Our lab studies how people walk, and we need a pair of powered robot legs with a small body on top to try our controllers on. It has to walk freely, turn and step sideways on an indoor, dry floor. The controller must be able to set and read how hard each joint pushes, not just where it is, and must know where the weight lies under each foot. We need one this year, and the students should have it in their hands soon. It's a premium one-off: good behaviour and easy repair matter more than price.

Make the legs human in scale, with the hips 0.85 to 1.05 m above the floor. The whole thing must pass through a 0.8 by 2.0 m door, and weigh no more than 40 kg with batteries so that two people can lift it. Each thigh should swing 70° forward and 25° back, each knee bend 70°, and each leg turn 25° outward and lift 25° sideways. The feet should lie flat on ramps of 15° in any direction. Expect it to walk with the supporting knee bent by up to 25°, to roll over its toes, and to land on its heels with twice its own weight. In a step, the knee folds 60° and opens again in 0.6 s. It should run for 1.5 hours on a charge at 48 V, or all day from our 48 V bench supply, with Ethernet to the desk. It'll hang slack from the lab hoist, which may catch it with three times its weight. Anyone beside it or at the desk must be able to cut the motors without losing the computer.

We have a normal prototype workshop: welding, printing, sheet work, woodwork, lathes, mills and an electronics bench. Outside firms can cast, mould, cut gears, grind, heat-treat, lay up composites and make circuit boards, and we buy from the usual catalogues.

The designer's answer:

**What the legs must carry**

I size for 32.7 kg, or 321 N, all of it on one leg.

- Knee bent 25°, hip above ankle: 321 N × 432 mm × sin 12.5° = 30 N m.
- Hip, sideways: 321 N × 92 mm = 30 N m.
- Hip, holding a raised thigh with the shin hanging: thigh 3.1 kg at 0.22 m, shin and foot 3.8 kg at 0.43 m, about 23 N m.
- Ankle, weight on the toes: 321 N × 150 mm = 48 N m.
- Heel landing at twice the weight: 642 N × 55 mm = 35 N m.
- Knee speed: a smooth 60° fold and return in 0.6 s peaks at 314°/s.

**Decisions**

1. **Six powered joints a leg.** Turning, side-stepping and ramps need three axes at the hip, one at the knee and two at the ankle. Thigh and shin are each 432 mm, which puts the hip's pitch axis 940 mm up.

2. **A spring in every drive.** A stiff 100:1 gearbox could lift the knee's load, but each landing would hit its teeth against the rotor's reflected inertia, and friction would hide the joint's force. A torsion spring for 42 N m would widen the knee. I use a linear actuator that lies along the limb, with die springs between ball nut and output. Four springs of 73 N/mm give 292 N/mm, so 1,320 N moves them 4.5 mm, within their 5 mm preload. A linear potentiometer reads that movement as force.

3. **One actuator design, twelve times.** A 0.25 N m motor on a 2 mm screw gives 2π × 0.25 / 0.002 = 785 N, or about 700 N after losses; the peak is 1,320 N. A 4 mm lead would halve the force. The knee would then need a 64 mm crank and 82 mm of travel, against the 77 mm available. Only the output tubes' lengths differ, and hip pitch has a rope anchor where the others have a rod end. This keeps spares and learning to one unit.

4. **Hip axes nearly together.** Yaw and roll cross; pitch lies 19 mm lower. With all three in one point, the pitch shaft would run through the roll pin. The 19 mm leaves 2.5 mm of yoke above the shaft's bore. The yaw actuators lie across the body, one in front and one behind, so that the upright roll actuators pass between them.

5. **A rope for hip pitch, cranks elsewhere.** Over 110°, a 38 mm crank would fall to about 22 mm of lever at the ends. A 76 mm pulley keeps 38 mm throughout and uses 73 mm of stroke. The 4 kN rope carries 1,320 N, a factor of three before pretension. An eccentric idler axle tensions it.

6. **Two actuators share the ankle.** One on a 34 mm lever gives 45 N m, short of the 48 N m at the toes. Two behind the shin add for pitch and oppose for roll. With all the weight on one toe bumper, the harder-worked one carries (1,416 + 321) / 2 = 870 N.

7. **Needle bearings at ankle roll.** On the toe-up stop, the actuators' 2,640 N meets the roll pin at about 45°. That puts 1.9 kN across the pin, 1.9 kN along it on a thrust washer, and a tilting moment of 92 N m on bearings 43 mm apart. The rear one takes 92 / 0.043 + 1,900 / 2 = 3.1 kN; a ball bearing of the same 8 × 19 mm holds only about 1 kN. The pin's bending stress is about 470 MPa, so it is hardened 42CrMo4.

8. **Carbon leg tubes, 25 × 21 mm.** At a 3 mm pin hole, the ankle's 88 N m peak gives about 137 MPa, without the stress peak at the hole's edge. The maker has still to confirm that the drilled tube bears it. Half the plies run at 45° to carry the 67 N m of hip yaw. Fittings are bonded and cross-pinned; the pins also clock them during cure.

9. **Four measured contacts under each foot.** Toe and heel bars sit on two 10 mm carbon rods. Each corner has a rubber bumper and a 1 kN load cell.

**Drive against need**

| Joint | Need | Steady / peak at nominal lever |
|---|---|---|
| Hip yaw | not set by a load in the brief | 36 / 67 N m |
| Hip roll | 30 N m | 32 / 61 N m |
| Hip pitch | 23 N m | 27 / 50 N m |
| Knee | 30 N m | 22 / 42 N m |
| Ankle pitch | 48 N m | 47 / 88 N m |
| Ankle roll | 12 N m | 53 / 100 N m |

The cranks' levers change with the angle. Hip roll falls to about 44 N m peak at 30° out, the knee to 31 N m at full bend and the ankle to 68 N m at 20° toe down. Yaw torque passes through two 5 mm pins in each hub, about 2 kN at each shear face. Every joint meets polyurethane pads at its ends, though toe down the ankle's pad is only a cushion before metal; the bent knee's sees about 5 MPa.

**Power, control and cables**

- Two 24 V, 5 Ah packs in series, or the tether, feed the 48 V bus through a changeover switch.
- The stop button on the back and the computer's watchdog both drop the motor contactor. Logic has its own feed and stays on.
- Force-control boards sit on thighs, shins and torso, so sensor leads stay short.
- The legs' motor leads and trunks are strapped to the tubes and hang in loops at hips and knees.
- Screws, springs, bearings, motors, amplifiers, computer, sensors and connectors are bought.

**Making one robot**

No part repeats enough to repay a mould or die.

- Actuator plates: milled 6061-T6, with outline and main bores in one set-up so that the guides stay parallel.
- Forks and brackets at the joints: milled 7075-T6, for strength in thin arms. In the hip, knee and ankle forks, yaw bracket and foot bracket, both bearing seats are bored in one pass before the mouth is opened, which keeps them in line.
- Shafts and pins: turned 42CrMo4. Motor cans, pulleys and idlers: turned 6061-T6, finished on the mill.
- Body plate, deck and panels: laser-cut 6061-T6, then drilled or tapped as needed. Battery cradle: bent 5052, 1.5 mm thick.
- Carbon tubes: drilled by their maker where they are pinned.
- A maple mast carries two markers.

**Assembly and service**

1. Build each actuator on the bench.
2. Fit yaw brackets, shafts, hip crosses and roll yokes to the body plate, then the yaw actuators.
3. Add posts, deck and roll frame.
4. Hang the thighs with their actuators, then fit the roll actuators.
5. Add shins, ankles and feet, shimming each foot's thrust washers to 0.05 mm of play.
6. Fit the ankle actuators, connect the knees and thread the ropes.
7. Fit boards, computer, amplifiers, batteries and mast.

Two shoulder screws release an actuator from its pivots. Its yoke is clamped and pinned, not bonded, so springs and bushings can be changed.

**Check against the brief**

- Hip height: met, 0.94 m.
- Door: met, 1.72 m tall and about 0.6 m wide over the cable loops, with the tether unplugged.
- Mass: met, 32.7 kg.
- Movement: met. Thigh 80° forward and 30° back, knee 80°, leg 30° out in yaw and roll.
- Ramps: met, with at least 20° each way at the ankle.
- Bent-knee walking: met at peak force, 30 of 41 N m. About 17° can be held continuously; 25° takes 30 N m / 31 mm = 970 N, which the motor's heat allows for (700 / 970)² = 52% of the time. Its heating over real strides is to be tested.
- Rolling over the toes: met on actuator force, about 1,100 N each at most at 20° toe down. All the weight on one toe corner could put 490 MPa into a foot rod, so this needs a load test.
- Heel landing: to be tested. With the load running from heel to hip, the knee's peak holds about 8° of bend: 642 N × (30 + 25 mm) = 35 N m. A deeper bend pushes the actuator back, so from the first step the controller must land on a straight knee, already pressed against its stop with more than the 642 N × 25 mm = 16 N m it meets there, and let it pass 8° only as the load falls. Left slack, the springs alone would give about 9° at 35 N m. Hip roll needs 59 of its 61 N m with the foot under the body's middle. It has only 57 at 10° out; whether a landing there takes more, and so needs a longer lever on the roll yoke, has still to be worked out.
- Step time: not shown. The model's 504°/s is only an entered figure. The 314°/s needed turns the screw at 5,300 rpm, while 90 W at 0.25 N m is 3,400 rpm, and the motor's order names no top speed. Before release its maker must give the torque at 5,300 rpm, and the swing torque must be worked out; then both are to be tested.
- Force control and foot sensing: provided, accuracy to be tested.
- Run time: to be tested. The packs' 240 Wh allow a mean of 160 W.
- Bench supply and Ethernet: connections provided; heating over a whole day to be tested. Motor stop: provided on the robot's back, to be tested. At the desk: missed. The tether plug has contacts for a button, but no button is wired to them. With the tether in, this leaves the stop circuit open, so the motors can't start, from the bench supply or on batteries, until the button is there. Without the tether there is no stop at the desk at all. Before release the tether needs that button, and battery running needs a safety-rated radio stop in the stop circuit, which will also cut the motors needlessly whenever its signal is lost. The button's box in the tether, and the radio receiver's place, feed and leads, have still to be worked out, and the model has neither stop. Until the radio stop is in, the tether stays plugged in on batteries too, for its button, though the robot must drag it.
- Hoist: missed. A catch on one eye, 3 × 321 N = 963 N, hangs on epoxy alone, with 1.4 MPa at the eye's plug. Before release a 3 mm pin must cross this plug and another the post's foot. If the epoxy let go, each pin would bear on the post's two 1.5 mm walls with 963 / (2 × 3 × 1.5) = 107 MPa. The holes weaken the post, and what it still bears in bending at its foot has to be worked out. The model doesn't have these pins. The proof load comes once the post is drilled and pinned. Slings need a 240 mm spreader, because slanted ones bend the posts.
- Ready this year: not shown. Delivery times for motors, ball screws and carbon tubes have to be asked for, and the workshop's hours planned.
- Cost: not costed.

The legs can strike each other when moved inward, so the controller must keep them apart. With both upright, the sockets of their inner ankle motors are 2 × (92 - 36 - 35) = 42 mm apart, some 550 mm below the hips. One leg alone closes that at about 4° inward, long before its stop at 20°, so the controller's limit must follow the angles of both legs. Some hip clearances are estimated at 2 mm or less and need checking on the built robot. There are no brakes: it sinks when the motors are cut, so the hoist stays on. The open screws and springs suit only a clean floor, and nothing keeps fingers out of them. They need covers before students use the robot; the model has none.

design.py (build123d, millimetres) builds the pieces and their assembly, and ends with product, the parts list, where each made piece names the folder of its shop programs. Part 1 of 5:

FILE: design.py
"""M2, a twelve-joint biped with linear series elastic actuators."""

import functools
import math

from build123d import *


# ---------------------------------------------------------------- skeleton
HIP_X, HIP_Z = 92, 959  # where yaw and roll cross
PITCH_DROP = 19
THIGH = SHIN = 432
ANKLE_Z = 76
RANGES = {"hip yaw": (-15, 30), "hip roll": (-20, 30), "hip pitch": (-30, 80), "knee": (0, 80), "ankle pitch": (-20, 45), "ankle roll": (-20, 20)}  # + is out, forward, bent, toe up
POSE = {"right": {"hip yaw": 5, "hip roll": 0, "hip pitch": 0, "knee": 0, "ankle pitch": 0, "ankle roll": 0},
        "left": {"hip yaw": -5, "hip roll": -2, "hip pitch": 0, "knee": 29, "ankle pitch": 7, "ankle roll": 2}}
SIDES = {"right": -1, "left": 1}

# ---------------------------------------------------------------- fits and threads
LEAD_IN = 0.4
ROOT = 3.5  # radius of inside corners
BOND, RETAIN = 0.1, 0.02  # play on the diameter, for epoxy and for retaining compound
PRESS, SQUEEZE = 0.01, 0.08  # interference of a steel ring or pin, and of a polymer or rubber sleeve
RUNNING = 0.06  # play of a polymer bushing once it is pressed in, when its bore has closed by the squeeze
PITCH = {2.5: 0.45, 3: 0.5, 4: 0.7, 5: 0.8, 6: 1.0, 8: 1.25, 12: 1.75}
CLEAR = {2.5: 2.9, 3: 3.4, 4: 4.5, 5: 5.5, 6: 6.6, 8: 9}
DRILL_POINT = 0.3  # of the diameter, at 118 degrees

# ---------------------------------------------------------------- actuator: origin on its pivot axis X, output toward +Z
ROD_D, ROD_BORE, ROD_AT = 10, 7, 20  # carbon tubes: guides on Y, output tubes on X
GUIDE_L = 178
OUTPUT_L = {"Output tube": 232, "Ankle output tube": 218, "Yaw output tube": 178}
TUBE_PIN = 3  # spring pins that key the fittings to their carbon tubes
LOBE_R, SEAT_R = 8.5, 10
BUSH_D, BUSH_L = 12, 8
SLIT, CLAMP_X, CLAMP_SEAT, JAW_X, NOTCH_X = 1.6, 10, 25, 13.5, 5.5
FLANGE_BACK, FLANGE_FRONT, FLANGE_FLAT = -8, 6, 22
CAN_SCREWS = [(x, y) for x in (-15.5, 15.5) for y in (-10.5, 10.5)]
CAN_D, CAN_L, CAN_WALL, CAP_T, CAP_SCREW_R = 52, 48, 6, 3, 23.5
STATOR_D, STATOR_BORE, STATOR_L, END_TURN, STATOR_FRONT = 42, 22, 26, 4.5, -20
CAP_PLUG_D = 10
CAN_FLAT, LEADS_D, LEADS_Z = 25, 6, -50.5  # the stator's leads leave the can's side, into a socket on a flat
SOCKET_H, SOCKET_W, SOCKET_Z, SOCKET_SEAT = 10, 20, -44, 6.5  # high and wide; its middle; the seat of its screw
SOCKET_BACK, SOCKET_FLOOR, SOCKET_MOUTH, PLUG_END = -5, 4, 12, 22  # from its screw, along the lead
THRUST, THRUST_SHIM = (8, 22, 11), 0.2  # bore, outside, width
TIP = (5, 11, 5)
TIP_Z, TIP_FLOAT = 162, 0.15  # the screw may grow with heat; set as the far plate is clamped
SCREW_D, SCREW_LEAD, NUT_THREAD = 8, 2, 14
FAR_Z, FAR_T = 160, 10
PLATE_T, NUT_PLATE_T, SPRING_L, SPRING_FREE, SPRING_D, SPRING_TURNS = 8, 6, 27, 32, 20, 6
SPRING_TRAVEL, SENSOR_TRAVEL = 4.5, 12.5  # each way: at 1320 N, and of the force sensor; the springs go solid between the two
CARRIAGE_Z, STROKE = 7, 77  # back of the carriage when drawn right in
CARRIAGE_L = 2 * PLATE_T + 2 * SPRING_L + NUT_PLATE_T
SENSOR_ANGLE, SENSOR_PAD, SENSOR_W, SENSOR_SCREW = 135, 24.6, 18, 5.5
YOKE_T, YOKE_LOBE, YOKE_WAIST, YOKE_SLIT, YOKE_THREAD = 14, 8, 6, 6.5, 8
BALL_D, BALL_REACH, STUD_REACH, BALL_HEAD = 18, 24, 13, 9  # from the ball's centre to the yoke, to its crank and to its bolt's head
STAY_PAD = ROD_AT / math.sqrt(2) + LOBE_R

# ---------------------------------------------------------------- actuator mounts
MOUNT_T, MOUNT_IN, MOUNT_OUT, MOUNT_FLOOR, MOUNT_BACK, MOUNT_TIP = 14, 23.1, 29.5, 31, 40, 7
PIVOT_D, PIVOT_L, PIVOT_SUNK, PIVOT_THREAD, PIVOT_BUSH_D = 8, 13, 5, 6, 10  # the shoulder is sunk in the flange, so that its thread is not bent
GIMBAL_T, GIMBAL_STEP = 22, 20
STEM_D, STEM_ROOT, STEM_BUSH_D, STEM_BUSH_L, STEM_SEAT, STEM_BOSS = 18, 1, 20, 12, 28, 26
STEM_L = STEM_SEAT + 2.2  # through two flanged bushings, with end play

# ---------------------------------------------------------------- joints
LARGE, MEDIUM, YAW_BEARING = (15, 28, 7), (12, 24, 6), (17, 35, 10)  # flanged bearings: bore, outside, width
SMALL, THRUST_WASHER = (8, 19, 11), (13, 24, 2)  # the ankle roll's needle bearings
BEARING_FLANGE, RING_PROUD, SHIM, END_PLAY = 1.5, 0.5, 0.5, 0.1
WASHER_ROOM, WASHER_PLAY = 0.3, 0.05  # of the ankle cross between its two thrust washers, before and after shimming, which keeps thrust off the potentiometer
WASHER_SHIM = (WASHER_ROOM - WASHER_PLAY) / 2
SIDE_GAP = BEARING_FLANGE + RING_PROUD + END_PLAY / 2  # between a fork's arm and what it holds
YAW_GAP = BEARING_FLANGE + SHIM  # the shims are chosen for no play
ARM_T, LARGE_R, MEDIUM_R, SMALL_R, YAW_R = 7, 17, 15.5, 13, 21
FLAT, FLAT_L = 0.5, 7  # under a set screw
CROSS_PIN, SHORT_PIN, LONG_PIN = 5, 28, 36  # coiled spring pins, two to a hub
POT_D, POT_L, POT_THREAD, POT_SHAFT, POT_MOUNT_T, POT_SCREWS = 22, 12, 10, 3, 5, (21, 27)
POT_TAGS, TAG_L = 8.5, 2  # up its side
STOP_D, STOP_LONG, STOP_THREAD, STOP_STUD = 18, 15, 6, 9
PAD_T, OVERRUN = 4, 0.3  # polyurethane on a solid seat, met flat this many degrees beyond the range
STOP_PADS = {"Stop pad": (10, 20), "Yaw pad": (14, 20), "Horn pad": (8, 16.5), "Shoulder pad": (9, 30), "Pitch pad": (9, 24), "Knee pad": (13, 18),
             "Toe pad": (16, 21), "Heel pad": (16, 7.5)}

# ---------------------------------------------------------------- hip
PLATE_Z, BODY_T = 996, 6
PLATE_TOP = PLATE_Z + BODY_T
YAW_ARM, YAW_Z = 51, 1036
YAW_PIVOT = (136, -85)  # of the actuator that turns the right leg; the other lies opposite, and the roll actuators swing between the two
YAW_SKEW = math.degrees(math.atan2(-YAW_PIVOT[1] - YAW_ARM, YAW_PIVOT[0] + HIP_X))
YAW_FOOT = YAW_Z - PLATE_TOP
YAW_MOUNT_SCREWS, YAW_MOUNT_DOWELS = [(x, -38) for x in (-13, 13)], [(x, -38) for x in (0, 25)]
YAW_SCREWS = [(x, s * y) for x, y in ((-20, 16), (44, 9)) for s in (-1, 1)]
YAW_CLOCK = {"right": 0, "left": -15}  # turns the crank on its shaft, so that both sweep the same arc
CRANK_W, CRANK_T, CRANK_D, CRANK_HUB, CRANK_PINS = 16, 12, 30, 22, (5.5, 16.5)
YAW_STOP_R, YAW_STOP_END, YAW_WING_T = 36, 43, 10  # from the axis to each pad's middle and to the end of its wing
YAW_STOP = 90 + YAW_CLOCK["left"] + RANGES["hip yaw"][0] - OVERRUN  # where the crank's arm meets one pad; its tail meets the other, as far round the other way
YAW_TAIL = 360 - 2 * YAW_STOP - (RANGES["hip yaw"][1] - RANGES["hip yaw"][0]) - 2 * OVERRUN
YAW_DOWELS = [(35, s * 18) for s in (-1, 1)]
DOWEL_SLOT, DOWEL_FLOAT = 5.05, 0.5  # of two dowels, the first places a piece and the second clocks it in a slot: its width, and its room each way toward the first
YAW_ARM_T, YAW_FRONT, YAW_MOUTH = 9, 25, 20  # the bracket's upper arm, its open end and the back of its mouth
YAW_TOP = ARM_T + YAW_ARM_T + 2 * YAW_GAP + CRANK_HUB
CROSS_W, CROSS_D, CROSS_R, CROSS_TOP, CROSS_SEAT, CROSS_PINS = 28, 42, 8.5, 36, 16, (21, 31)
ROLL_ARM_T, HORN_X, HORN_FOOT, HORN_TOP, HORN_LEAN = 8, -2, 16.7, 33.2, 12  # rolling in, a horn on each of the yoke's arms meets a lug of the cross
SHOULDER_X, SHOULDER_END = 27, 31.5  # rolling out, the cross's shoulder meets the top of the pitch stop
LINK_W = 26  # of what a leg's fork holds
YOKE_PIN_X, YOKE_R, YOKE_BASE, YOKE_HUMP, YOKE_FLOOR = 7.5, 14.5, 12, 10, 14
ROLL_ARM = 46
ROLL_PIVOT = (34, 20, 1222)
ROLL_SKEW = sum(RANGES["hip yaw"]) / 2  # the roll actuator stands square to the leg in the middle of its yaw, so that its yoke clears the hip at both ends
PULLEY_R, IDLER_R, PULLEY_W, ROPE_D, RIM = 38, 31, 8, 2.4, 1
HUB_D, HUB_END, PULLEY_PINS, PULLEY_STOP_R = 28, 48, (27.5, 43.5), 30
PITCH_STOP_T, PITCH_STOP_RING, PITCH_STOP_ARM, PITCH_PAD_R = 9, 18.5, 12, 33  # it lies between fork and pulley
TONGUE_W, TONGUE_R, TONGUE_X = 18, 20, 31.5  # on the fork, between the pitch stop's arms
PITCH_ENDS = {s: end + s * OVERRUN for s, end in zip((-1, 1), RANGES["hip pitch"])}  # degrees forward of straight down
PULLEY_STOPS = [end + s * math.degrees(math.asin((TONGUE_W / 2 + PAD_T + PITCH_STOP_ARM / 2) / PULLEY_STOP_R)) for s, end in PITCH_ENDS.items()]  # the arms' screws
IDLER_BEARING, IDLER_WEB = (15, 32, 9), 2
THROW, ECCENTRIC_FLATS, ECCENTRIC_HEAD = 2, 19, 3
ROPE_END_D, ROPE_END_R, ROPE_ENDS = 6, 37, (83, 97)  # a ball on each end of the rope, in its pocket in the pulley's rim
POT_ARM_X, POT_ARM_SCREWS = 55, [(y, 43.5) for y in (-5, 5)]

# ---------------------------------------------------------------- thigh, shin and foot
LEG_D, LEG_BORE, SPIGOT_L, SPIGOT_PIN, COLLAR_R = 25, 21, 35, 13, 16.5  # bore and spigot
COLLAR_D, COLLAR_L = 32, 40  # of a bracket that takes an actuator's force
STRAP_W, STRAP_T, STRAP_ROOM, THIGH_STRAPS, SHIN_STRAP, POST_STRAP = 20, 1.5, 4.2, (90, 218, 272), 92, 1272
FORK_ROOF, FORK_TOP = 35, 47
ANKLE_TOP, ANKLE_SPIGOT_PIN = 56, 10
VISOR_W, VISOR_LOW, VISOR_TOP, VISOR_Y = 24, 13.5, 21.5, (25.5, -39)  # the ankle cross's flat top reaches over both arms of the foot
PAD_PROUD, PAD_SLOT, ANKLE_OVERRUN = 0.8, 17, 3  # each pad lies in a slot of the fork, whose rims stop the cross once the pad is squeezed by a fifth
KNEE_W, KNEE_ROOF, KNEE_TOP, KNEE_LUG = 26, 32, 46, 6.5
KNEE_ARM, KNEE_CRANK = 32, 40  # the crank's length, and its degrees below level when straight
KNEE_STOPS = (-26, 28)
THIGH_L, SHIN_L = THIGH - FORK_TOP - KNEE_TOP, SHIN - ANKLE_TOP - KNEE_TOP
DRIVE_X, DRIVE_Y = 36, 38  # an actuator's pivot beside and behind its leg tube
KNEE_PIVOT, HIP_PIVOT, HIP_STROKE = 143, 348, 22  # below the hip; stroke with the thigh upright
ANKLE_PIVOT = 142  # below the knee
ANKLE_BALL, EAR_R = (38, 34, 15), 7.5
ANKLE_CROSS_D, ANKLE_SET_Y = 28, 10
KEEL, FOOT_DECK, FOOT_RIM, FOOT_WELL = 36, -37.5, -24, 21  # the ankle cross's keel swings in a well of the foot bracket
FOOT_ROD_D, FOOT_ROD_X, FOOT_ROD_Z, FOOT_LOBE = 10, 26, 23, 8
TOE_Y, HEEL_Y, PAD_X, PAD_R, BAR_T, BAR_BACK, BAR_SOCKET = -150, 55, 38, 13, 16, 18, 22
BUMPER_D, BUMPER_H, CELL_D, CELL_H = 22, 8, 19, 7

# ---------------------------------------------------------------- boards
PCB_T, FORCE_T, PCB_HOLE = 1.6, 2.4, 3.2
BOARD_FACE, BOARD_X, STANDOFFS = 22, 26, {"Standoff": 12, "Tall standoff": 25, "Panel standoff": 60}
FORCE_BOARD, FORCE_ROWS = (78, 240), (90, -90, -115)  # rows of holes, from the middle
FORCE_HOLES = [(x, y) for x in (-BOARD_X, BOARD_X) for y in FORCE_ROWS]
LOAD_BOARD = (70, 40)
LOAD_HOLES = [(-BOARD_X, 0), (BOARD_X, 0)]
TOP_BOARD = (145, 100)
TOP_HOLES = [(x, y) for x in (-50, 50) for y in (-42, 42)]
SHIN_BOARD = 276  # its middle, below the knee

# ---------------------------------------------------------------- torso
POST_D, POST_BORE, POST_X, POST_TOP, POST_SOCKET, POST_BOSS = 14, 11, 120, 1356, 22, 18
PLUG_L, PLUG_FLANGE, POST_COLLAR_L = 20, 4, 12
SPINE_Y = -24
DECK_Z = 1152
DECK_TOP = DECK_Z + BODY_T
FRAME_T, FRAME_FRONT, FRAME_BACK, BLOCK_H = 14, -28, 66, 26
FRAME_TOP = ROLL_PIVOT[2] - BLOCK_H / 2
BLOCK_AT = MOUNT_BACK + 1  # from the actuator's pivot, along the gimbal's stem
FRAME_BOSS_D, FRAME_BOSS_L = 20, 22  # a long socket on each post takes the roll actuator's moment
BLOCK_W, BLOCK_SCREWS = 48, [(x, y) for x in (6, STEM_SEAT - 6) for y in (-18.5, 18.5)]
PANEL_T, PANEL_SCREWS = 3, (-80, 0, 80)
FORCE_Z, TOP_BOARD_Z = 1279, 1371
COMPUTER = (116, FRAME_BACK - FRAME_FRONT, 108)
COMPUTER_Z = 1322
AMP, AMP_X, AMP_SCREW, AMP_BASE, AMP_FOOT = (158, 22, 80), 80, 60, 7, (14, 8, 3)
AMP_PITCH = 32  # leaves 10 of air, and room for a key, between one and the next
AMP_ROWS = [first + way * AMP_PITCH * k for first, way in ((-53, -1), (91, 1)) for k in range(3)]  # their middles; those behind the foremost
AMP_PORTS, AMP_PORT_Y = {"command": 30, "bus": 56.5, "bus on": 64.5, "motor": 72.5}, -14.5  # all leads come from below
AMP_PLUG = (24, 12, 18)  # its power terminals, which pull out downward through the deck
PACK, PACK_Y = (72, 135, 74), 56
CRADLE_T, CRADLE_BEND, CRADLE_WALL, CRADLE_LIP, CRADLE_SCREWS = 1.5, 2, (60, 164), 16, [(x, y) for x in (-86, 86) for y in (76, 156)]
BALANCE, BALANCE_AT, BALANCE_SCREW = (40, 30, 34), (24, -72), 26
CONTROLS, CONTROL_PANEL = {"Stop button": (-55, 22), "Start button": (0, 16), "Main switch": (55, 22)}, (196, 68)  # on the robot's back: place and thread
CONTACTOR, CONTACTOR_AT, CONTACTOR_SCREW = (30, 42, 56), (143, 42), 26
TETHER, TETHER_Y, TETHER_X, TETHER_SCREW, GROMMET_D, GROMMET_Z, SOCKET_D = (56, 20, 30), -52, 12, 23, 8, -12, 12
DECK_BACK, DECK_EAR, INLETS, INLET_Y = 178, (97, 216), (113, 146), 197  # two ears of the deck carry the power sockets
INLET_D, INLET_FLAT, INLET_NOSE, INLET_BACK, POWER_PLUG_L = 22, 10.2, 14, 16, 48
MAST_Y, MAST_SCREW, MAST_FOOT_T, FERRULE_D, FERRULE_L, STICK_D, STICK_IN = -14, 24, 8, 10, 36, 7, 12
HUB_Z, MARKER_D, MARKER_T, MAST_ARM, MAST_ANGLE = 1630, 44, 16, 98, 45


# ================================================================ sketches and features
X, Y, Z = Vector(1, 0, 0), Vector(0, 1, 0), Vector(0, 0, 1)
PLANES = {"X": Plane.YZ, "Y": Plane.XZ, "Z": Plane.XY}
AXES = {"X": X, "Y": Y, "Z": Z}
features = []


def piece(make):
    """Builds a piece once, and keeps the list of its holes with it."""
    @functools.cache
    @functools.wraps(make)
    def built(*sizes):
        features.clear()
        part = make(*sizes)
        part.holes = list(features)
        return part
    return built


def polar(radius, angle):
    return radius * math.cos(math.radians(angle)), radius * math.sin(math.radians(angle))


def closed(bends):
    """A face from its bends (start, middle, end), joined by straight lines."""
    edges = []
    for (start, middle, end), (following, _, _) in zip(bends, bends[1:] + bends[:1]):
        if (end - start).length > 1e-6:
            edges.append(Edge.make_three_point_arc(start, middle, end))
        if (following - end).length > 1e-6:
            edges.append(Edge.make_line(end, following))
    return Face(Wire(edges))


def rounded(*corners):
    """A polygon through (x, y) or (x, y, fillet radius)."""
    points, bends = [Vector(*c[:2]) for c in corners], []
    for k, corner in enumerate(corners):
        at, radius = points[k], corner[2] if len(corner) > 2 else 0
        back, on = (points[k - 1] - at).normalized(), (points[(k + 1) % len(points)] - at).normalized()
        half = math.radians(back.get_angle(on)) / 2
        reach = radius / math.tan(half)
        middle = at + (back + on).normalized() * (radius / math.sin(half) - radius) if radius else at
        bends.append((at + back * reach, middle, at + on * reach))
    return closed(bends)


def wrapped(*circles):
    """The outline that a string takes anticlockwise round circles (x, y, radius); a negative radius is a hollow."""
    ways = []
    for (x0, y0, r0), (x1, y1, r1) in zip(circles, circles[1:] + circles[:1]):
        ways.append(math.degrees(math.atan2(y1 - y0, x1 - x0) - math.acos((r0 - r1) / math.hypot(x1 - x0, y1 - y0))))
    bends = []
    for k, (x, y, r) in enumerate(circles):
        turn = (ways[k] - ways[k - 1]) % 360 if r >= 0 else -((ways[k - 1] - ways[k]) % 360)
        bends.append(tuple(Vector(x, y) + Vector(*polar(r, ways[k - 1] + turn * f)) for f in (0, 0.5, 1)))
    return closed(bends)


def blended(radius, first, second):
    """Two faces as one, with a fillet in each sharp inside corner."""
    face = first.fuse(second).faces()[0]
    inside = lambda corner: sum(face.is_inside(Vector(corner) + Vector(*polar(0.1, angle + 1))) for angle in range(0, 360, 15))
    return face.fillet_2d(radius, [corner for corner in face.vertices() if inside(corner) > 13])


def oblong(x0, x1, y0, y1, radius=0):
    return rounded((x0, y0, radius), (x1, y0, radius), (x1, y1, radius), (x0, y1, radius))


def disc(d, x=0, y=0):
    return Face(Wire.make_circle(d / 2, Plane((x, y, 0))))


def hexagon(flats):
    return rounded(*[polar(flats / math.sqrt(3), 60 * k) for k in range(6)])


def keyed(d, flat):
    """A circle with a flat on +Y."""
    x = math.sqrt(d * d / 4 - flat * flat)
    return closed([(Vector(-x, flat), Vector(0, -d / 2), Vector(x, flat))])


def both_sides(*corners):
    """Corners of the right half, going up, followed by their mirror images."""
    return [*corners, *[(-c[0], *c[1:]) for c in reversed(corners) if c[0]]]


def pad(sketch, axis, start, end, mode=Mode.ADD):
    """Extrudes a sketch along an axis; it is drawn in (y, z), (x, z) or (x, y)."""
    face = sketch.moved(Location(AXES[axis] * start) * PLANES[axis].location)
    extrude(face, amount=end - start, dir=AXES[axis], mode=mode)


def cut(sketch, axis, start, end):
    pad(sketch, axis, start, end, Mode.SUBTRACT)


def aimed(at, z, x=None):
    return Location(Plane(Vector(at), x_dir=x, z_dir=Vector(z)))


def turned(profile, place=Location(), mode=Mode.ADD):
    """Revolves a profile of (radius, z) about Z."""
    face = rounded(*profile).moved(place * Plane.XZ.location)
    revolve(face, Axis.Z.located(place), mode=mode)


def hole(kind, at, way, d, depth, blind=False, lead=0, pitch=None):
    """A hole from its mouth along way: "drill", "ream", "tap", "flat" (flat-bottomed), "seat" (bored to a floor), "sink" (90 degrees) or "lead" (its chamfer alone)."""
    r, core = d / 2, d
    profile = [(0, 0), (r + lead, 0), (r, lead), (r, depth)] if lead else [(0, 0), (r, 0), (r, depth)]
    drilled = depth
    if kind == "sink":
        profile = [(0, 0), (r, 0), (0, r)]
    elif kind == "lead":
        profile.pop()
    elif kind == "tap":
        pitch = pitch or PITCH[d]
        core = round(d - pitch, 2)
        if blind:
            drilled = depth + 2 * pitch
            profile += [(core / 2, depth), (core / 2, drilled)]
    elif kind == "ream" and blind:
        core, drilled = d - 0.2, depth + 0.6
        profile += [(core / 2, depth), (core / 2, drilled)]
    if kind != "sink":
        profile.append((0, drilled + DRILL_POINT * core * blind))
    turned(profile, aimed(at, way), Mode.SUBTRACT)
    features.append({"kind": kind, "at": tuple(Vector(at)), "way": tuple(Vector(way).normalized()), "d": d, "depth": depth,
                     "blind": blind, "lead": lead, "pitch": pitch, "core": core, "drilled": drilled})


def inner_lead(at, way, d):
    """The lead-in of a seat that is entered from inside a fork."""
    hole("lead", at, way, d, LEAD_IN, lead=LEAD_IN)


def pin_hole(z, front, back, x=0):
    """For a spring pin across a tube, along Y."""
    hole("drill", (x, front, z), Y, TUBE_PIN, back - front)


def dowel_slot(x, y):
    """It runs along the sketch's second axis."""
    return wrapped((x, y - DOWEL_FLOAT, DOWEL_SLOT / 2), (x, y + DOWEL_FLOAT, DOWEL_SLOT / 2))


def bar_profile(d, start, end, chamfer=LEAD_IN):
    return [(0, start), (d / 2 - chamfer, start), (d / 2, start + chamfer), (d / 2, end - chamfer), (d / 2 - chamfer, end), (0, end)]


def ring_profile(bore, d, start, end):
    return [(bore / 2, start), (d / 2, start), (d / 2, end), (bore / 2, end)]


# ================================================================ the actuator's pieces
def guide_clamps(start, end):
    """The two guide bores, each slit to the side and drawn shut by a screw."""
    middle = (start + end) / 2
    for s in (-1, 1):
        cut(oblong(0, FLANGE_FLAT, s * ROD_AT - SLIT / 2, s * ROD_AT + SLIT / 2), "Z", start, end)
        hole("ream", (0, s * ROD_AT, end), -Z, ROD_D, end - start, lead=LEAD_IN)
        hole("drill", (CLAMP_X, s * CLAMP_SEAT, middle), -s * Y, CLEAR[3], CLAMP_SEAT - ROD_AT - SLIT / 2)
        hole("tap", (CLAMP_X, s * (ROD_AT - SLIT / 2), middle), -s * Y, 3, 7, blind=True)


def jaw_corners(s):
    """The outline round one guide's clamp, going away from the X axis."""
    return [(JAW_X, s * (ROD_AT - 3), 2), (JAW_X, s * CLAMP_SEAT, 0.5), (NOTCH_X, s * CLAMP_SEAT, 1.6), (NOTCH_X, s * (ROD_AT + LOBE_R), 1.5)]


@piece
def make_motor_flange():
    top = ROD_AT + LOBE_R
    with BuildPart() as flange:
        pad(rounded((FLANGE_FLAT, -14, 4), (FLANGE_FLAT, 14, 4), *jaw_corners(1), (-6, top, 6), (-FLANGE_FLAT, 13, 4),
                    (-FLANGE_FLAT, -13, 4), (-6, -top, 6), *jaw_corners(-1)[::-1]), "Z", FLANGE_BACK, FLANGE_FRONT)
        guide_clamps(FLANGE_BACK, FLANGE_FRONT)
        hole("seat", (0, 0, FLANGE_BACK), Z, THRUST[1] + RETAIN, THRUST[2] + 1, lead=LEAD_IN)
        hole("drill", (0, 0, FLANGE_FRONT), -Z, 18, FLANGE_FRONT - FLANGE_BACK)
        for x, y in CAN_SCREWS:
            hole("drill", (x, y, FLANGE_FRONT), -Z, CLEAR[3], FLANGE_FRONT - FLANGE_BACK)
            hole("flat", (x, y, FLANGE_FRONT), -Z, 6, 3.2)
        for s in (-1, 1):
            hole("seat", (s * FLANGE_FLAT, 0, 0), -s * X, PIVOT_D, PIVOT_SUNK, lead=LEAD_IN)
            hole("tap", (s * (FLANGE_FLAT - PIVOT_SUNK), 0, 0), -s * X, PIVOT_THREAD, 6.5)
    return flange.part


CAN_BACK = FLANGE_BACK - CAN_L
PILOT = 1.03 - THRUST_SHIM  # the shim is picked for each bearing, so that its outer ring is nipped before the can meets the flange
CAN_OUTSIDE = [(THRUST[1] / 2 - 0.32, FLANGE_BACK + PILOT), (THRUST[1] / 2 - 0.02, FLANGE_BACK + PILOT - 0.3), (THRUST[1] / 2 - 0.02, FLANGE_BACK),
               (CAN_D / 2 - 0.5, FLANGE_BACK), (CAN_D / 2, FLANGE_BACK - 0.5), (CAN_D / 2, CAN_BACK)]
CAN_INSIDE = [((STATOR_D + BOND) / 2 + LEAD_IN, CAN_BACK), ((STATOR_D + BOND) / 2, CAN_BACK + LEAD_IN), ((STATOR_D + BOND) / 2, STATOR_FRONT),
              (STATOR_D / 2 - 0.7, STATOR_FRONT), (STATOR_D / 2 - 0.7, FLANGE_BACK - CAN_WALL), (9, FLANGE_BACK - CAN_WALL), (9, FLANGE_BACK + PILOT)]


@piece
def make_motor_can():
    with BuildPart() as can:
        turned(CAN_OUTSIDE + CAN_INSIDE)
        cut(oblong(CAN_FLAT, CAN_D, -CAN_D / 2, CAN_D / 2), "Z", CAN_BACK, SOCKET_Z + SOCKET_W / 2 + 0.1)
        wall = CAN_FLAT - STATOR_D / 2 + 0.4
        hole("drill", (CAN_FLAT, 0, LEADS_Z), -X, LEADS_D, wall)
        hole("tap", (CAN_FLAT, 0, SOCKET_Z), -X, 3, wall)
        for x, y in CAN_SCREWS:
            hole("tap", (x, y, FLANGE_BACK), -Z, 3, CAN_WALL)
        for s in (-1, 1):
            hole("tap", (0, s * CAP_SCREW_R, CAN_BACK), Z, 2.5, 6, blind=True)
    return can.part


CAP_OUTSIDE = [(STATOR_D / 2 - 0.3, 1.5), (STATOR_D / 2, 1.2), (STATOR_D / 2, 0), (CAN_D / 2, 0), (CAN_D / 2, 0.8 - CAP_T), (CAN_D / 2 - 0.8, -CAP_T)]


@piece
def make_motor_cap():
    with BuildPart() as cap:
        turned([(0, 1.5), *CAP_OUTSIDE, (0, -CAP_T)])
        hole("drill", (0, 0, 1.5), -Z, CAP_PLUG_D, CAP_T + 1.5)
        for s in (-1, 1):
            hole("drill", (0, s * CAP_SCREW_R, -CAP_T), Z, CLEAR[2.5], CAP_T)
    return cap.part


@piece
def make_far_plate():
    top, corner = ROD_AT + LOBE_R, STAY_PAD * math.sqrt(2)
    with BuildPart() as plate:
        pad(rounded((top, -5, 7), (top, 5, 7), *jaw_corners(1), (top - corner, top, LOBE_R), (-corner, 0, LOBE_R),
                    (top - corner, -top, LOBE_R), *jaw_corners(-1)[::-1]), "Z", 0, FAR_T)
        guide_clamps(0, FAR_T)
        hole("seat", (0, 0, FAR_T), -Z, TIP[1] + RETAIN, FAR_Z + FAR_T - TIP_Z, lead=1)
        hole("drill", (0, 0, FAR_T), -Z, SCREW_D + 1, FAR_T)
        for s in (-1, 1):
            hole("ream", (s * ROD_AT, 0, FAR_T), -Z, BUSH_D, FAR_T, lead=LEAD_IN)
            out = Vector(*polar(1, s * SENSOR_ANGLE))
            hole("tap", out * STAY_PAD + Z * FAR_T / 2, -out, 4, 9, blind=True)
    return plate.part


SENSOR = Vector(*polar(1, SENSOR_ANGLE))
ACROSS_SENSOR = Z.cross(SENSOR)


def four_lobes(pad_at, pad_w):
    """Spring seats on X, guide lobes on Y, and a flat for the force sensor between two of them."""
    flat = [(*tuple(SENSOR * (pad_at - 1) + ACROSS_SENSOR * s * pad_w / 2)[:2], 1) for s in (-1, 1)]
    hollow = lambda angle: (*polar(27, angle), -8)
    return wrapped((ROD_AT, 0, SEAT_R), hollow(47), (0, ROD_AT, LOBE_R), *flat, (-ROD_AT, 0, SEAT_R), hollow(227), (0, -ROD_AT, LOBE_R), hollow(313))


@piece
def make_spring_plate():
    with BuildPart() as plate:
        pad(four_lobes(SENSOR_PAD, SENSOR_W - 2), "Z", 0, PLATE_T)
        hole("drill", (0, 0, PLATE_T), -Z, 18, PLATE_T)
        for s in (-1, 1):
            hole("ream", (0, s * ROD_AT, PLATE_T), -Z, BUSH_D, PLATE_T, lead=LEAD_IN)
            hole("ream", (s * ROD_AT, 0, PLATE_T), -Z, ROD_D + BOND, PLATE_T, lead=LEAD_IN)
            hole("drill", (s * (ROD_AT + SEAT_R), 0, PLATE_T / 2), -s * X, TUBE_PIN, ROD_AT + SEAT_R - 8.5)
            hole("tap", SENSOR * SENSOR_PAD + ACROSS_SENSOR * s * SENSOR_SCREW + Z * PLATE_T / 2, -SENSOR, 2.5, 5.5, blind=True)
    return plate.part


@piece
def make_nut_plate():
    hollow = lambda angle: (*polar(27, angle), -8)
    with BuildPart() as plate:
        pad(wrapped((ROD_AT, 0, LOBE_R), hollow(45), (0, ROD_AT, LOBE_R), (-ROD_AT, 0, LOBE_R), hollow(225), (0, -ROD_AT, LOBE_R), hollow(315)), "Z", 0, NUT_PLATE_T)
        hole("tap", (0, 0, NUT_PLATE_T), -Z, NUT_THREAD, NUT_PLATE_T, pitch=1)
        for s in (-1, 1):
            hole("ream", (0, s * ROD_AT, NUT_PLATE_T), -Z, BUSH_D, NUT_PLATE_T, lead=LEAD_IN)
            hole("drill", (s * ROD_AT, 0, NUT_PLATE_T), -Z, ROD_D + 0.5, NUT_PLATE_T)
        hole("drill", SENSOR * STAY_PAD + Z * NUT_PLATE_T / 2, -SENSOR, 3.1, 5, blind=True)
    return plate.part


@piece
def make_output_yoke():
    """Clamped and pinned, so that it comes off for a change of springs or bushings."""
    end, neck = ROD_AT + YOKE_LOBE, 14.5
    half = [(neck, -YOKE_WAIST, 1.6), (neck, -YOKE_LOBE, 0.3), (end, -YOKE_LOBE, YOKE_LOBE), (end, YOKE_LOBE, YOKE_LOBE), (neck, YOKE_LOBE, 0.3), (neck, YOKE_WAIST, 1.6)]
    with BuildPart() as yoke:
        pad(rounded(*both_sides(*half)), "Z", 0, YOKE_T)
        hole("tap", (0, 0, YOKE_T), -Z, YOKE_THREAD, YOKE_T)
        for s in (-1, 1):
            cut(oblong(*sorted((s * YOKE_SLIT, s * ROD_AT)), -SLIT / 2, SLIT / 2, SLIT / 2), "Z", 0, YOKE_T)
            hole("ream", (s * ROD_AT, 0, 0), Z, ROD_D, YOKE_T, lead=LEAD_IN)
            pin_hole(YOKE_T / 2, -YOKE_LOBE, YOKE_LOBE, s * ROD_AT)
            hole("drill", (s * CLAMP_X, YOKE_WAIST, YOKE_T / 2), -Y, CLEAR[3], YOKE_WAIST - SLIT / 2)
            hole("tap", (s * CLAMP_X, -SLIT / 2, YOKE_T / 2), -Y, 3, YOKE_WAIST - SLIT / 2)
    return yoke.part


# ================================================================ actuator mounts: a fork round the motor flange, open toward +Y
def mount_mouth(x=0, y=0):
    """Corners from the outside of the +X arm, round the flange's room, to the outside of the -X arm."""
    half = [(MOUNT_OUT, MOUNT_TIP, 2), (MOUNT_IN, MOUNT_TIP, 1), (MOUNT_IN, -17, 4), (13, -MOUNT_FLOOR, 4)]
    return [(x + u, y + v, r) for u, v, r in both_sides(*half)]


def pivot_bores(x=0, y=0):
    for s in (-1, 1):
        hole("ream", (x + s * MOUNT_OUT, y, 0), -s * X, PIVOT_BUSH_D, MOUNT_OUT - MOUNT_IN)
        inner_lead((x + s * MOUNT_IN, y, 0), s * X, PIVOT_BUSH_D)


STEM_R = STEM_D / 2 - 0.02


@piece
def make_gimbal():
    """Its arms pass under the motor can; its back is thicker, and its stem has a fillet at the root."""
    with BuildPart() as gimbal:
        pad(rounded((12, -MOUNT_BACK, 2), (MOUNT_OUT, -20, 8), *mount_mouth(), (-MOUNT_OUT, -20, 8), (-12, -MOUNT_BACK, 2)), "Z", -GIMBAL_T / 2, GIMBAL_T / 2)
        for s in (-1, 1):
            cut(rounded((-GIMBAL_STEP, s * GIMBAL_T), (-GIMBAL_STEP, s * MOUNT_T / 2, ROOT), (2 * MOUNT_TIP, s * MOUNT_T / 2), (2 * MOUNT_TIP, s * GIMBAL_T)), "X", -MOUNT_OUT, MOUNT_OUT)
        turned([(0, -1), (STEM_R + STEM_ROOT, -1), (STEM_R + STEM_ROOT, 0), (STEM_R, 0, STEM_ROOT), *bar_profile(2 * STEM_R, 0, STEM_L)[3:]], aimed((0, -MOUNT_BACK, 0), -Y))
        hole("tap", (0, -MOUNT_BACK - STEM_L, 0), Y, 8, 12, blind=True)
        pivot_bores()
    return gimbal.part


@piece
def make_yaw_mount():
    """It stands on its +X end."""
    back = -MOUNT_BACK - 5
    with BuildPart() as mount:
        pad(rounded((YAW_FOOT, back), (YAW_FOOT, -MOUNT_FLOOR), (MOUNT_OUT, -MOUNT_FLOOR + 8, 4), *mount_mouth(), (-MOUNT_OUT, -19, 8), (-14, back, 6)), "Z", -MOUNT_T / 2, MOUNT_T / 2)
        pad(oblong(back, -MOUNT_FLOOR, YAW_MOUNT_SCREWS[0][0] - 6, YAW_MOUNT_DOWELS[1][0] + 6, 3), "X", YAW_FOOT - 6, YAW_FOOT)
        pivot_bores()
        for z, y in YAW_MOUNT_SCREWS:
            hole("drill", (YAW_FOOT, y, z), -X, CLEAR[5], 6)
        placing, clocking = [(y, z) for z, y in YAW_MOUNT_DOWELS]
        hole("ream", (YAW_FOOT, *placing), -X, CROSS_PIN, 6.5, blind=True)
        cut(dowel_slot(*clocking), "X", YAW_FOOT - 6, YAW_FOOT)
    return mount.part


@piece
def make_roll_block():
    with BuildPart() as block:
        pad(rounded(*both_sides((BLOCK_W / 2, -BLOCK_H / 2), (BLOCK_W / 2, 0, 1), (STEM_BOSS / 2, 0), (STEM_BOSS / 2, BLOCK_H / 2, 6))), "X", 0, STEM_SEAT)
        hole("ream", (0, 0, 0), X, STEM_BUSH_D, STEM_SEAT, lead=LEAD_IN)
        for x, y in BLOCK_SCREWS:
            hole("drill", (x, y, -BLOCK_H / 2), Z, CLEAR[5], BLOCK_H / 2)
    return block.part


# ================================================================ hip; X is outboard
def pot_holes(at, along, way, depth, blind=(False, False)):
    for reach, ends in zip(POT_SCREWS, blind):
        hole("tap", Vector(at) + along * reach, way, 3, depth, blind=ends)


def fork_seats(bearing, axis, inside, outside, at=Vector()):
    """Both are bored in one pass."""
    hole("ream", at + axis * outside, -axis, bearing[1] - PRESS, 2 * outside)
    for s in (-1, 1):
        inner_lead(at + axis * s * inside, axis * s, bearing[1] - PRESS)


def swung(u, v, angle):
    """A point of a link that has turned about the origin."""
    return tuple(Vector(u, v).rotate(Axis.Z, angle))[:2]


YAW_SEAT = CRANK_W / 2 + PAD_T
YAW_WING = ARM_T + YAW_GAP + CRANK_HUB


@piece
def make_yaw_bracket():
    """Two wings of its back carry the stops' pads."""
    post, low, high = POST_X - HIP_X, ARM_T, YAW_TOP - YAW_ARM_T
    wing = lambda u, more, r: (*swung(u, -YAW_SEAT - more, YAW_STOP), r)
    about_x = lambda *corners: [*[(x, -y, r) for x, y, r in reversed(corners)], *corners]
    tip = wing(YAW_STOP_END, YAW_WING_T, 2), wing(YAW_STOP_END, 0, 0.5)
    with BuildPart() as bracket:
        pad(rounded(*about_x((50, 14, 6), *tip, (16, 22, 6.5), (-YAW_FRONT, 22, 6))), "Z", 0, low)
        body = wrapped((0, -POT_SCREWS[1], 6), (20.5, -24.5, -8), (post, 0, 10), (0, 0, YAW_R))
        pad(blended(6.1, body, rounded(*about_x((post + 10.5, 11, 6.5), *tip, wing(18, 0, 0)))), "Z", low, YAW_WING)
        pad(body, "Z", YAW_WING, YAW_TOP)
        cut(oblong(-30, YAW_MOUTH, low, high), "Y", -40, 40)
        pad(disc(19, post), "Z", YAW_TOP, YAW_TOP + POST_BOSS)
        hole("ream", (0, 0, YAW_TOP), -Z, YAW_BEARING[1] - PRESS, YAW_TOP)
        for z, way in ((low, -Z), (high, Z)):
            inner_lead((0, 0, z), way, YAW_BEARING[1] - PRESS)
        hole("flat", (post, 0, YAW_TOP + POST_BOSS), -Z, POST_D + BOND, POST_SOCKET, lead=LEAD_IN)
        pot_holes((0, 0, YAW_TOP), -Y, -Z, YAW_ARM_T)
        for x, y in YAW_SCREWS:
            hole("drill", (x, y, 0), Z, CLEAR[5], low)
        placing, clocking = YAW_DOWELS
        hole("ream", (*placing, 0), Z, CROSS_PIN, 6.5, blind=True)
        cut(dowel_slot(*clocking), "Z", 0, low)
    return bracket.part


@piece
def make_yaw_crank():
    """Its arm and its tail are nearly as high as its hub where they meet the pads."""
    arm = lambda end, r: rounded(*both_sides((CRANK_W / 2, 0), (CRANK_W / 2, end, r)))
    with BuildPart() as crank:
        pad(arm(YAW_ARM + CRANK_W / 2, CRANK_W / 2), "Z", 0, CRANK_T)
        pad(blended(ROOT, blended(ROOT, arm(YAW_STOP_END, 1), disc(CRANK_D)), arm(YAW_STOP_END, 1).rotate(Axis.Z, YAW_TAIL)), "Z", 0, CRANK_HUB - 1.5)
        pad(disc(CRANK_D), "Z", 0, CRANK_HUB)
        hole("seat", (0, 0, CRANK_HUB), -Z, YAW_BEARING[0], CRANK_HUB, lead=LEAD_IN)
        hole("tap", (0, YAW_ARM, CRANK_T), -Z, 6, CRANK_T)
        for z in CRANK_PINS:
            hole("drill", (-CRANK_D / 2, 0, z), X, CROSS_PIN, CRANK_D)
    return crank.part


CRANK_Z = PLATE_TOP + ARM_T + YAW_GAP - HIP_Z
YAW_SHAFT = bar_profile(YAW_BEARING[0] - RETAIN, CROSS_SEAT, PLATE_TOP + YAW_TOP - HIP_Z - 0.5)


def pot_socket(z):
    hole("drill", (0, 0, z), -Z, POT_SHAFT + BOND, 7.5, blind=True)


def yaw_shaft(clock):
    turned(YAW_SHAFT)
    pot_socket(YAW_SHAFT[-1][1])
    for z, angle in (*[(z, 90) for z in CROSS_PINS], *[(CRANK_Z + z, clock) for z in CRANK_PINS]):
        way = Vector(*polar(1, angle))
        hole("drill", Z * z - way * YAW_BEARING[0] / 2, way, CROSS_PIN, YAW_BEARING[0])


@piece
def make_left_yaw_shaft():
    with BuildPart() as shaft:
        yaw_shaft(YAW_CLOCK["left"])
    return shaft.part


@piece
def make_right_yaw_shaft():
    with BuildPart() as shaft:
        yaw_shaft(YAW_CLOCK["right"])
    return shaft.part


ROLL_IN, ROLL_OUT = (abs(end) + OVERRUN for end in RANGES["hip roll"])
YOKE_IN = CROSS_D / 2 + SIDE_GAP
YOKE_OUT = YOKE_IN + ROLL_ARM_T


@piece
def make_hip_cross():
    """Its shoulder and its two lugs lie outboard, within the drive pulley's sweep."""
    w, face = CROSS_W / 2, HORN_X + PAD_T
    shoulder = lambda x, z, r: (*swung(x, z, ROLL_OUT), r)
    lug = lambda x, z, r: (*swung(x, z, -ROLL_IN - HORN_LEAN), r)
    root = (CROSS_R, (PAD_T + CROSS_R * math.sin(math.radians(ROLL_OUT))) / math.cos(math.radians(ROLL_OUT)), 6.5)
    tip = shoulder(SHOULDER_END, PAD_T, 0.5), shoulder(SHOULDER_END, 12, 0.5)
    with BuildPart() as cross:
        pad(rounded((CROSS_R, -CROSS_R, CROSS_R), root, *tip, (w - 3, CROSS_TOP, 1),
                    (-w, CROSS_TOP, 2), (-w, CROSS_SEAT + 2, 3), (-CROSS_R, 9, 6.5), (-CROSS_R, -CROSS_R, CROSS_R)), "Y", -CROSS_D / 2, CROSS_D / 2)
        pad(rounded(lug(face, HORN_FOOT, 0.5), shoulder(HORN_FOOT, PAD_T, 0.5), *tip, lug(face, HORN_TOP, 0.5)), "Y", -YOKE_OUT, YOKE_OUT)
        hole("ream", (0, -CROSS_D / 2, 0), Y, MEDIUM[0], CROSS_D, lead=LEAD_IN)
        hole("seat", (0, 0, CROSS_TOP), -Z, YAW_BEARING[0], CROSS_TOP - CROSS_SEAT, lead=LEAD_IN)
        for z in CROSS_PINS:
            hole("drill", (0, -CROSS_D / 2, z), Y, CROSS_PIN, CROSS_D)
        hole("drill", (-CROSS_R, 0, 0), X, TUBE_PIN, 2 * CROSS_R)
    return cross.part


@piece
def make_roll_yoke():
    """Its horns lean outboard, clear of the roll actuator; either arm takes the potentiometer."""
    low, hump, w = -PITCH_DROP - YOKE_BASE, -CROSS_R - 0.5, LINK_W / 2
    horn = rounded((HORN_X, 0), (HORN_X, HORN_TOP, 0.5), (HORN_X - 4, HORN_TOP, 2), (*polar(YOKE_R, 166), 0))
    with BuildPart() as yoke:
        ring = wrapped((0, 0, YOKE_R), (-w - 6.5, -11, -6.5), (-w, low, 0), (w, low, 0), (w + 6.5, -11, -6.5))
        pad(blended(2.1, ring, horn.rotate(Axis.Z, -HORN_LEAN)), "Y", -YOKE_OUT, YOKE_OUT)
        cut(rounded(*both_sides((YOKE_HUMP, hump), (YOKE_HUMP, -YOKE_FLOOR), (YOKE_IN, -YOKE_FLOOR), (YOKE_IN, HORN_TOP + 1))), "X", -LINK_W, LINK_W)
        for s in (-1, 1):
            hole("seat", (0, s * YOKE_OUT, 0), -s * Y, MEDIUM[1] - PRESS, ROLL_ARM_T + 1)
            inner_lead((0, s * YOKE_IN, 0), s * Y, MEDIUM[1] - PRESS)
            pot_holes((0, s * YOKE_OUT, 0), -Z, -s * Y, 6, (True, True))
        hole("ream", (-w, 0, -PITCH_DROP), X, LARGE[0], LINK_W, lead=LEAD_IN)
        for x in (-YOKE_PIN_X, YOKE_PIN_X):
            for s in (-1, 1):
                hole("drill", (x, s * YOKE_OUT, -PITCH_DROP), -s * Y, CROSS_PIN, YOKE_OUT)
    return yoke.part


def pin_profile(bearing, outside):
    """It ends just within the fork that it runs in."""
    return bar_profile(bearing[0] - RETAIN, 0.5 - outside, outside - 0.5)


def joint_pin(profile, flat_at=None):
    """A pin along Z, with the potentiometer's socket in its upper end and a flat on +X for a set screw."""
    r = profile[2][0]
    turned(profile)
    pot_socket(profile[-1][1])
    if flat_at is not None:
        cut(oblong(r - FLAT, 2 * r, flat_at - FLAT_L / 2, flat_at + FLAT_L / 2), "Y", -r, r)


HIP_ROLL_PIN = pin_profile(MEDIUM, YOKE_OUT)


@piece
def make_hip_roll_pin():
    with BuildPart() as pin:
        joint_pin(HIP_ROLL_PIN)
        hole("drill", (-MEDIUM[0] / 2, 0, 0), X, TUBE_PIN, MEDIUM[0])
    return pin.part


PITCH_SHAFT = bar_profile(LARGE[0] - RETAIN, STUD_REACH - ROLL_ARM, POT_ARM_X - 0.5)


@piece
def make_pitch_shaft():
    with BuildPart() as shaft:
        turned(PITCH_SHAFT)
        pot_socket(PITCH_SHAFT[-1][1])
        hole("tap", (0, 0, PITCH_SHAFT[0][1]), Z, 6, 10, blind=True)
        for z in (-YOKE_PIN_X, YOKE_PIN_X, *PULLEY_PINS):
            hole("drill", (-LARGE[0] / 2, 0, z), X, CROSS_PIN, LARGE[0])
    return shaft.part


FORK_IN = LINK_W / 2 + SIDE_GAP
FORK_OUT = FORK_IN + ARM_T


def sheave(pitch_r, middle):
    """A rim with its rope groove, from the lower face to the upper."""
    rim, root, w, g = pitch_r + RIM, pitch_r - ROPE_D / 2, PULLEY_W / 2, 1.5
    return [(rim - LEAD_IN, middle - w), (rim, middle - w + LEAD_IN), (rim, middle - g), (root, middle - g), (root, middle + g), (rim, middle + g), (rim, middle + w - LEAD_IN), (rim - LEAD_IN, middle + w)]


def kidney(radius, width, start, end):
    """A curved slot about the origin."""
    spot = lambda r, angle: Vector(*polar(r, angle))
    r0, r1, half = radius - width / 2, radius + width / 2, (start + end) / 2
    tip = lambda angle, s: spot(radius, angle) + spot(width / 2, angle + 90 * s)
    return closed([(spot(r1, start), spot(r1, half), spot(r1, end)), (spot(r1, end), tip(end, 1), spot(r0, end)),
                   (spot(r0, end), spot(r0, half), spot(r0, start)), (spot(r0, start), tip(start, -1), spot(r1, start))])


PULLEY_HUB_Z = FORK_OUT + 0.5
PULLEY = [(HUB_D / 2 - LEAD_IN, PULLEY_HUB_Z), (HUB_D / 2, PULLEY_HUB_Z + LEAD_IN), (HUB_D / 2, DRIVE_X - PULLEY_W / 2), *sheave(PULLEY_R, DRIVE_X),
          (HUB_D / 2, DRIVE_X + PULLEY_W / 2), (HUB_D / 2, HUB_END - LEAD_IN), (HUB_D / 2 - LEAD_IN, HUB_END)]

@piece
def make_drive_pulley():
    """Z is outboard, Y is up."""
    inner, outer = DRIVE_X - PULLEY_W / 2, DRIVE_X + PULLEY_W / 2
    with BuildPart() as pulley:
        turned([(0, PULLEY_HUB_Z), *PULLEY, (0, HUB_END)])
        for start, end in ((76, 104), (228, 240), (300, 312)):
            cut(kidney(23.5, 17, start, end), "Z", inner, outer)
        for angle in ROPE_ENDS:
            hole("drill", (*polar(PULLEY_R + RIM, angle), DRIVE_X), -Vector(*polar(1, angle)), ROPE_END_D + BOND, 3.7, blind=True)
        hole("ream", (0, 0, PULLEY_HUB_Z), Z, LARGE[0], HUB_END - PULLEY_HUB_Z, lead=LEAD_IN)
        for z in PULLEY_PINS:
            hole("drill", (-HUB_D / 2, 0, z), X, CROSS_PIN, HUB_D)
        for angle in PULLEY_STOPS:
            for s in (-1, 1):
                hole("drill", (*polar(PULLEY_STOP_R, s * angle - 90), outer), -Z, CLEAR[5], PULLEY_W)
    return pulley.part


PITCH_SEAT_AT, PITCH_STOP_X = TONGUE_W / 2 + PAD_T, DRIVE_X - PULLEY_W / 2 - PITCH_STOP_T


@piece
def make_pitch_stop():
    """A ring on the drive pulley's hub, with an arm for each end of the thigh's swing and a flat top for the hip's roll. X is forward, Y is up."""
    end, back, top = PITCH_PAD_R + STOP_PADS["Pitch pad"][1] / 2, PITCH_SEAT_AT + PITCH_STOP_ARM, STOP_PADS["Shoulder pad"][1] / 2 + 1
    on = lambda s, u, v, r: (*swung(u, s * v, PITCH_ENDS[s] - 90), r)
    arm = lambda s: [on(s, 0, PITCH_SEAT_AT, 0), on(s, end, PITCH_SEAT_AT, 0.5), on(s, end, back - 6, 2), on(s, 28, back, 8)]
    with BuildPart() as stop:
        arms = rounded((0, 0), *arm(1), (top + 3, PITCH_DROP, ROOT), (-top - 2, PITCH_DROP, 3), *arm(-1)[::-1])
        pad(blended(3.2, arms, disc(2 * PITCH_STOP_RING)), "Z", 0, PITCH_STOP_T)
        hole("ream", (0, 0, PITCH_STOP_T), -Z, HUB_D + BOND / 2, PITCH_STOP_T, lead=LEAD_IN)
        for angle in PULLEY_STOPS:
            hole("tap", (*polar(PULLEY_STOP_R, angle - 90), PITCH_STOP_T), -Z, 5, PITCH_STOP_T)
        for s in (-1, 1):  # lets the hub's pin through
            hole("drill", (s * PITCH_PAD_R, 0, PULLEY_PINS[0] - PITCH_STOP_X), -s * X, CLEAR[5], PITCH_PAD_R - HUB_D / 2 + 1)
    return stop.part


IDLER = sheave(IDLER_R, 0)


@piece
def make_idler():
    with BuildPart() as idler:
        turned([(0, -PULLEY_W / 2), *IDLER, (0, PULLEY_W / 2)])
        hole("ream", (0, 0, PULLEY_W / 2), -Z, IDLER_BEARING[1] + RETAIN, PULLEY_W, lead=LEAD_IN)
        for k in range(4):
            cut(kidney(23, 9, 90 * k - 16, 90 * k + 16), "Z", IDLER_WEB - PULLEY_W / 2, PULLEY_W / 2)
    return idler.part


ECCENTRIC_R, ECCENTRIC_TOP = (IDLER_BEARING[0] - RETAIN) / 2, ECCENTRIC_HEAD + IDLER_BEARING[2] + 0.1
ECCENTRIC = [(ECCENTRIC_R - LEAD_IN, ECCENTRIC_TOP), (ECCENTRIC_R, ECCENTRIC_TOP - LEAD_IN), (ECCENTRIC_R, ECCENTRIC_HEAD), (11, ECCENTRIC_HEAD), (11, 0)]


@piece
def make_idler_eccentric():
    """The idler's axle. A quarter turn either way takes up or lets out 4 mm of rope, and its screw then clamps it."""
    with BuildPart() as eccentric:
        turned([(0, ECCENTRIC_TOP), *ECCENTRIC, (0, 0)])
        for s in (-1, 1):
            cut(oblong(-12, 12, *sorted((s * ECCENTRIC_FLATS / 2, s * 12))), "Z", 0, ECCENTRIC_HEAD)
        hole("drill", (THROW, 0, ECCENTRIC_TOP), -Z, 8.2, ECCENTRIC_TOP)
    return eccentric.part


@piece
def make_pot_mount():
    with BuildPart() as mount:
        pad(wrapped((0, 0, POT_D / 2 + 1), (POT_SCREWS[1], 0, 4.5)), "Z", 0, POT_MOUNT_T)
        hole("tap", (0, 0, POT_MOUNT_T), -Z, POT_THREAD, POT_MOUNT_T, pitch=0.75)
        for x in POT_SCREWS:
            hole("drill", (x, 0, POT_MOUNT_T), -Z, CLEAR[3], POT_MOUNT_T)
    return mount.part


@piece
def make_pot_arm():
    """It reaches from the thigh's fork round the drive pulley. Z is outboard, Y runs down the thigh."""
    top, reach = POT_ARM_X + POT_MOUNT_T, POT_ARM_SCREWS[0][1]
    with BuildPart() as arm:
        pad(wrapped((0, 0, POT_D / 2 + 1), (5, reach, 3.5), (-5, reach, 3.5)), "Z", POT_ARM_X, top)
        pad(oblong(-8.5, 8.5, reach - 3.5, reach + 3.5, 3.5), "Z", TONGUE_X, POT_ARM_X)
        hole("tap", (0, 0, top), -Z, POT_THREAD, POT_MOUNT_T, pitch=0.75)
        for x, y in POT_ARM_SCREWS:
            hole("drill", (x, y, top), -Z, CLEAR[3], top - TONGUE_X)
    return arm.part


# ================================================================ thigh and shin
def spigot(z, way=1, pin=SPIGOT_PIN):
    """Bonded and pinned in a leg tube."""
    r = (LEG_BORE - BOND) / 2
    turned([(0, 0), (r, 0), *bar_profile(2 * r, 0, SPIGOT_L)[3:]], aimed((0, 0, z), way * Z))
    hole("drill", (0, 0, z + way * SPIGOT_L), -way * Z, 14, SPIGOT_L - 5, blind=True)
    pin_hole(z + way * pin, -r, r)


@piece
def make_hip_fork():
    with BuildPart() as fork:
        pad(rounded(*both_sides((LARGE_R, -LARGE_R, LARGE_R), (LARGE_R, FORK_TOP))), "X", -FORK_OUT, FORK_OUT)
        cut(oblong(-FORK_IN, FORK_IN, -2 * LARGE_R, FORK_ROOF), "Y", -LARGE_R, LARGE_R)
        pad(oblong(-TONGUE_W / 2, TONGUE_W / 2, TONGUE_R, FORK_TOP, 1), "X", FORK_OUT, TONGUE_X)
        spigot(FORK_TOP)
        fork_seats(LARGE, X, FORK_IN, FORK_OUT)
        for y, z in POT_ARM_SCREWS:
            hole("tap", (TONGUE_X, y, z), -X, 3, 8, blind=True)
    return fork.part


PITCH_STOPS = [end + math.copysign(ANKLE_OVERRUN, end) for end in RANGES["ankle pitch"]]  # toe down, toe up: where metal meets metal
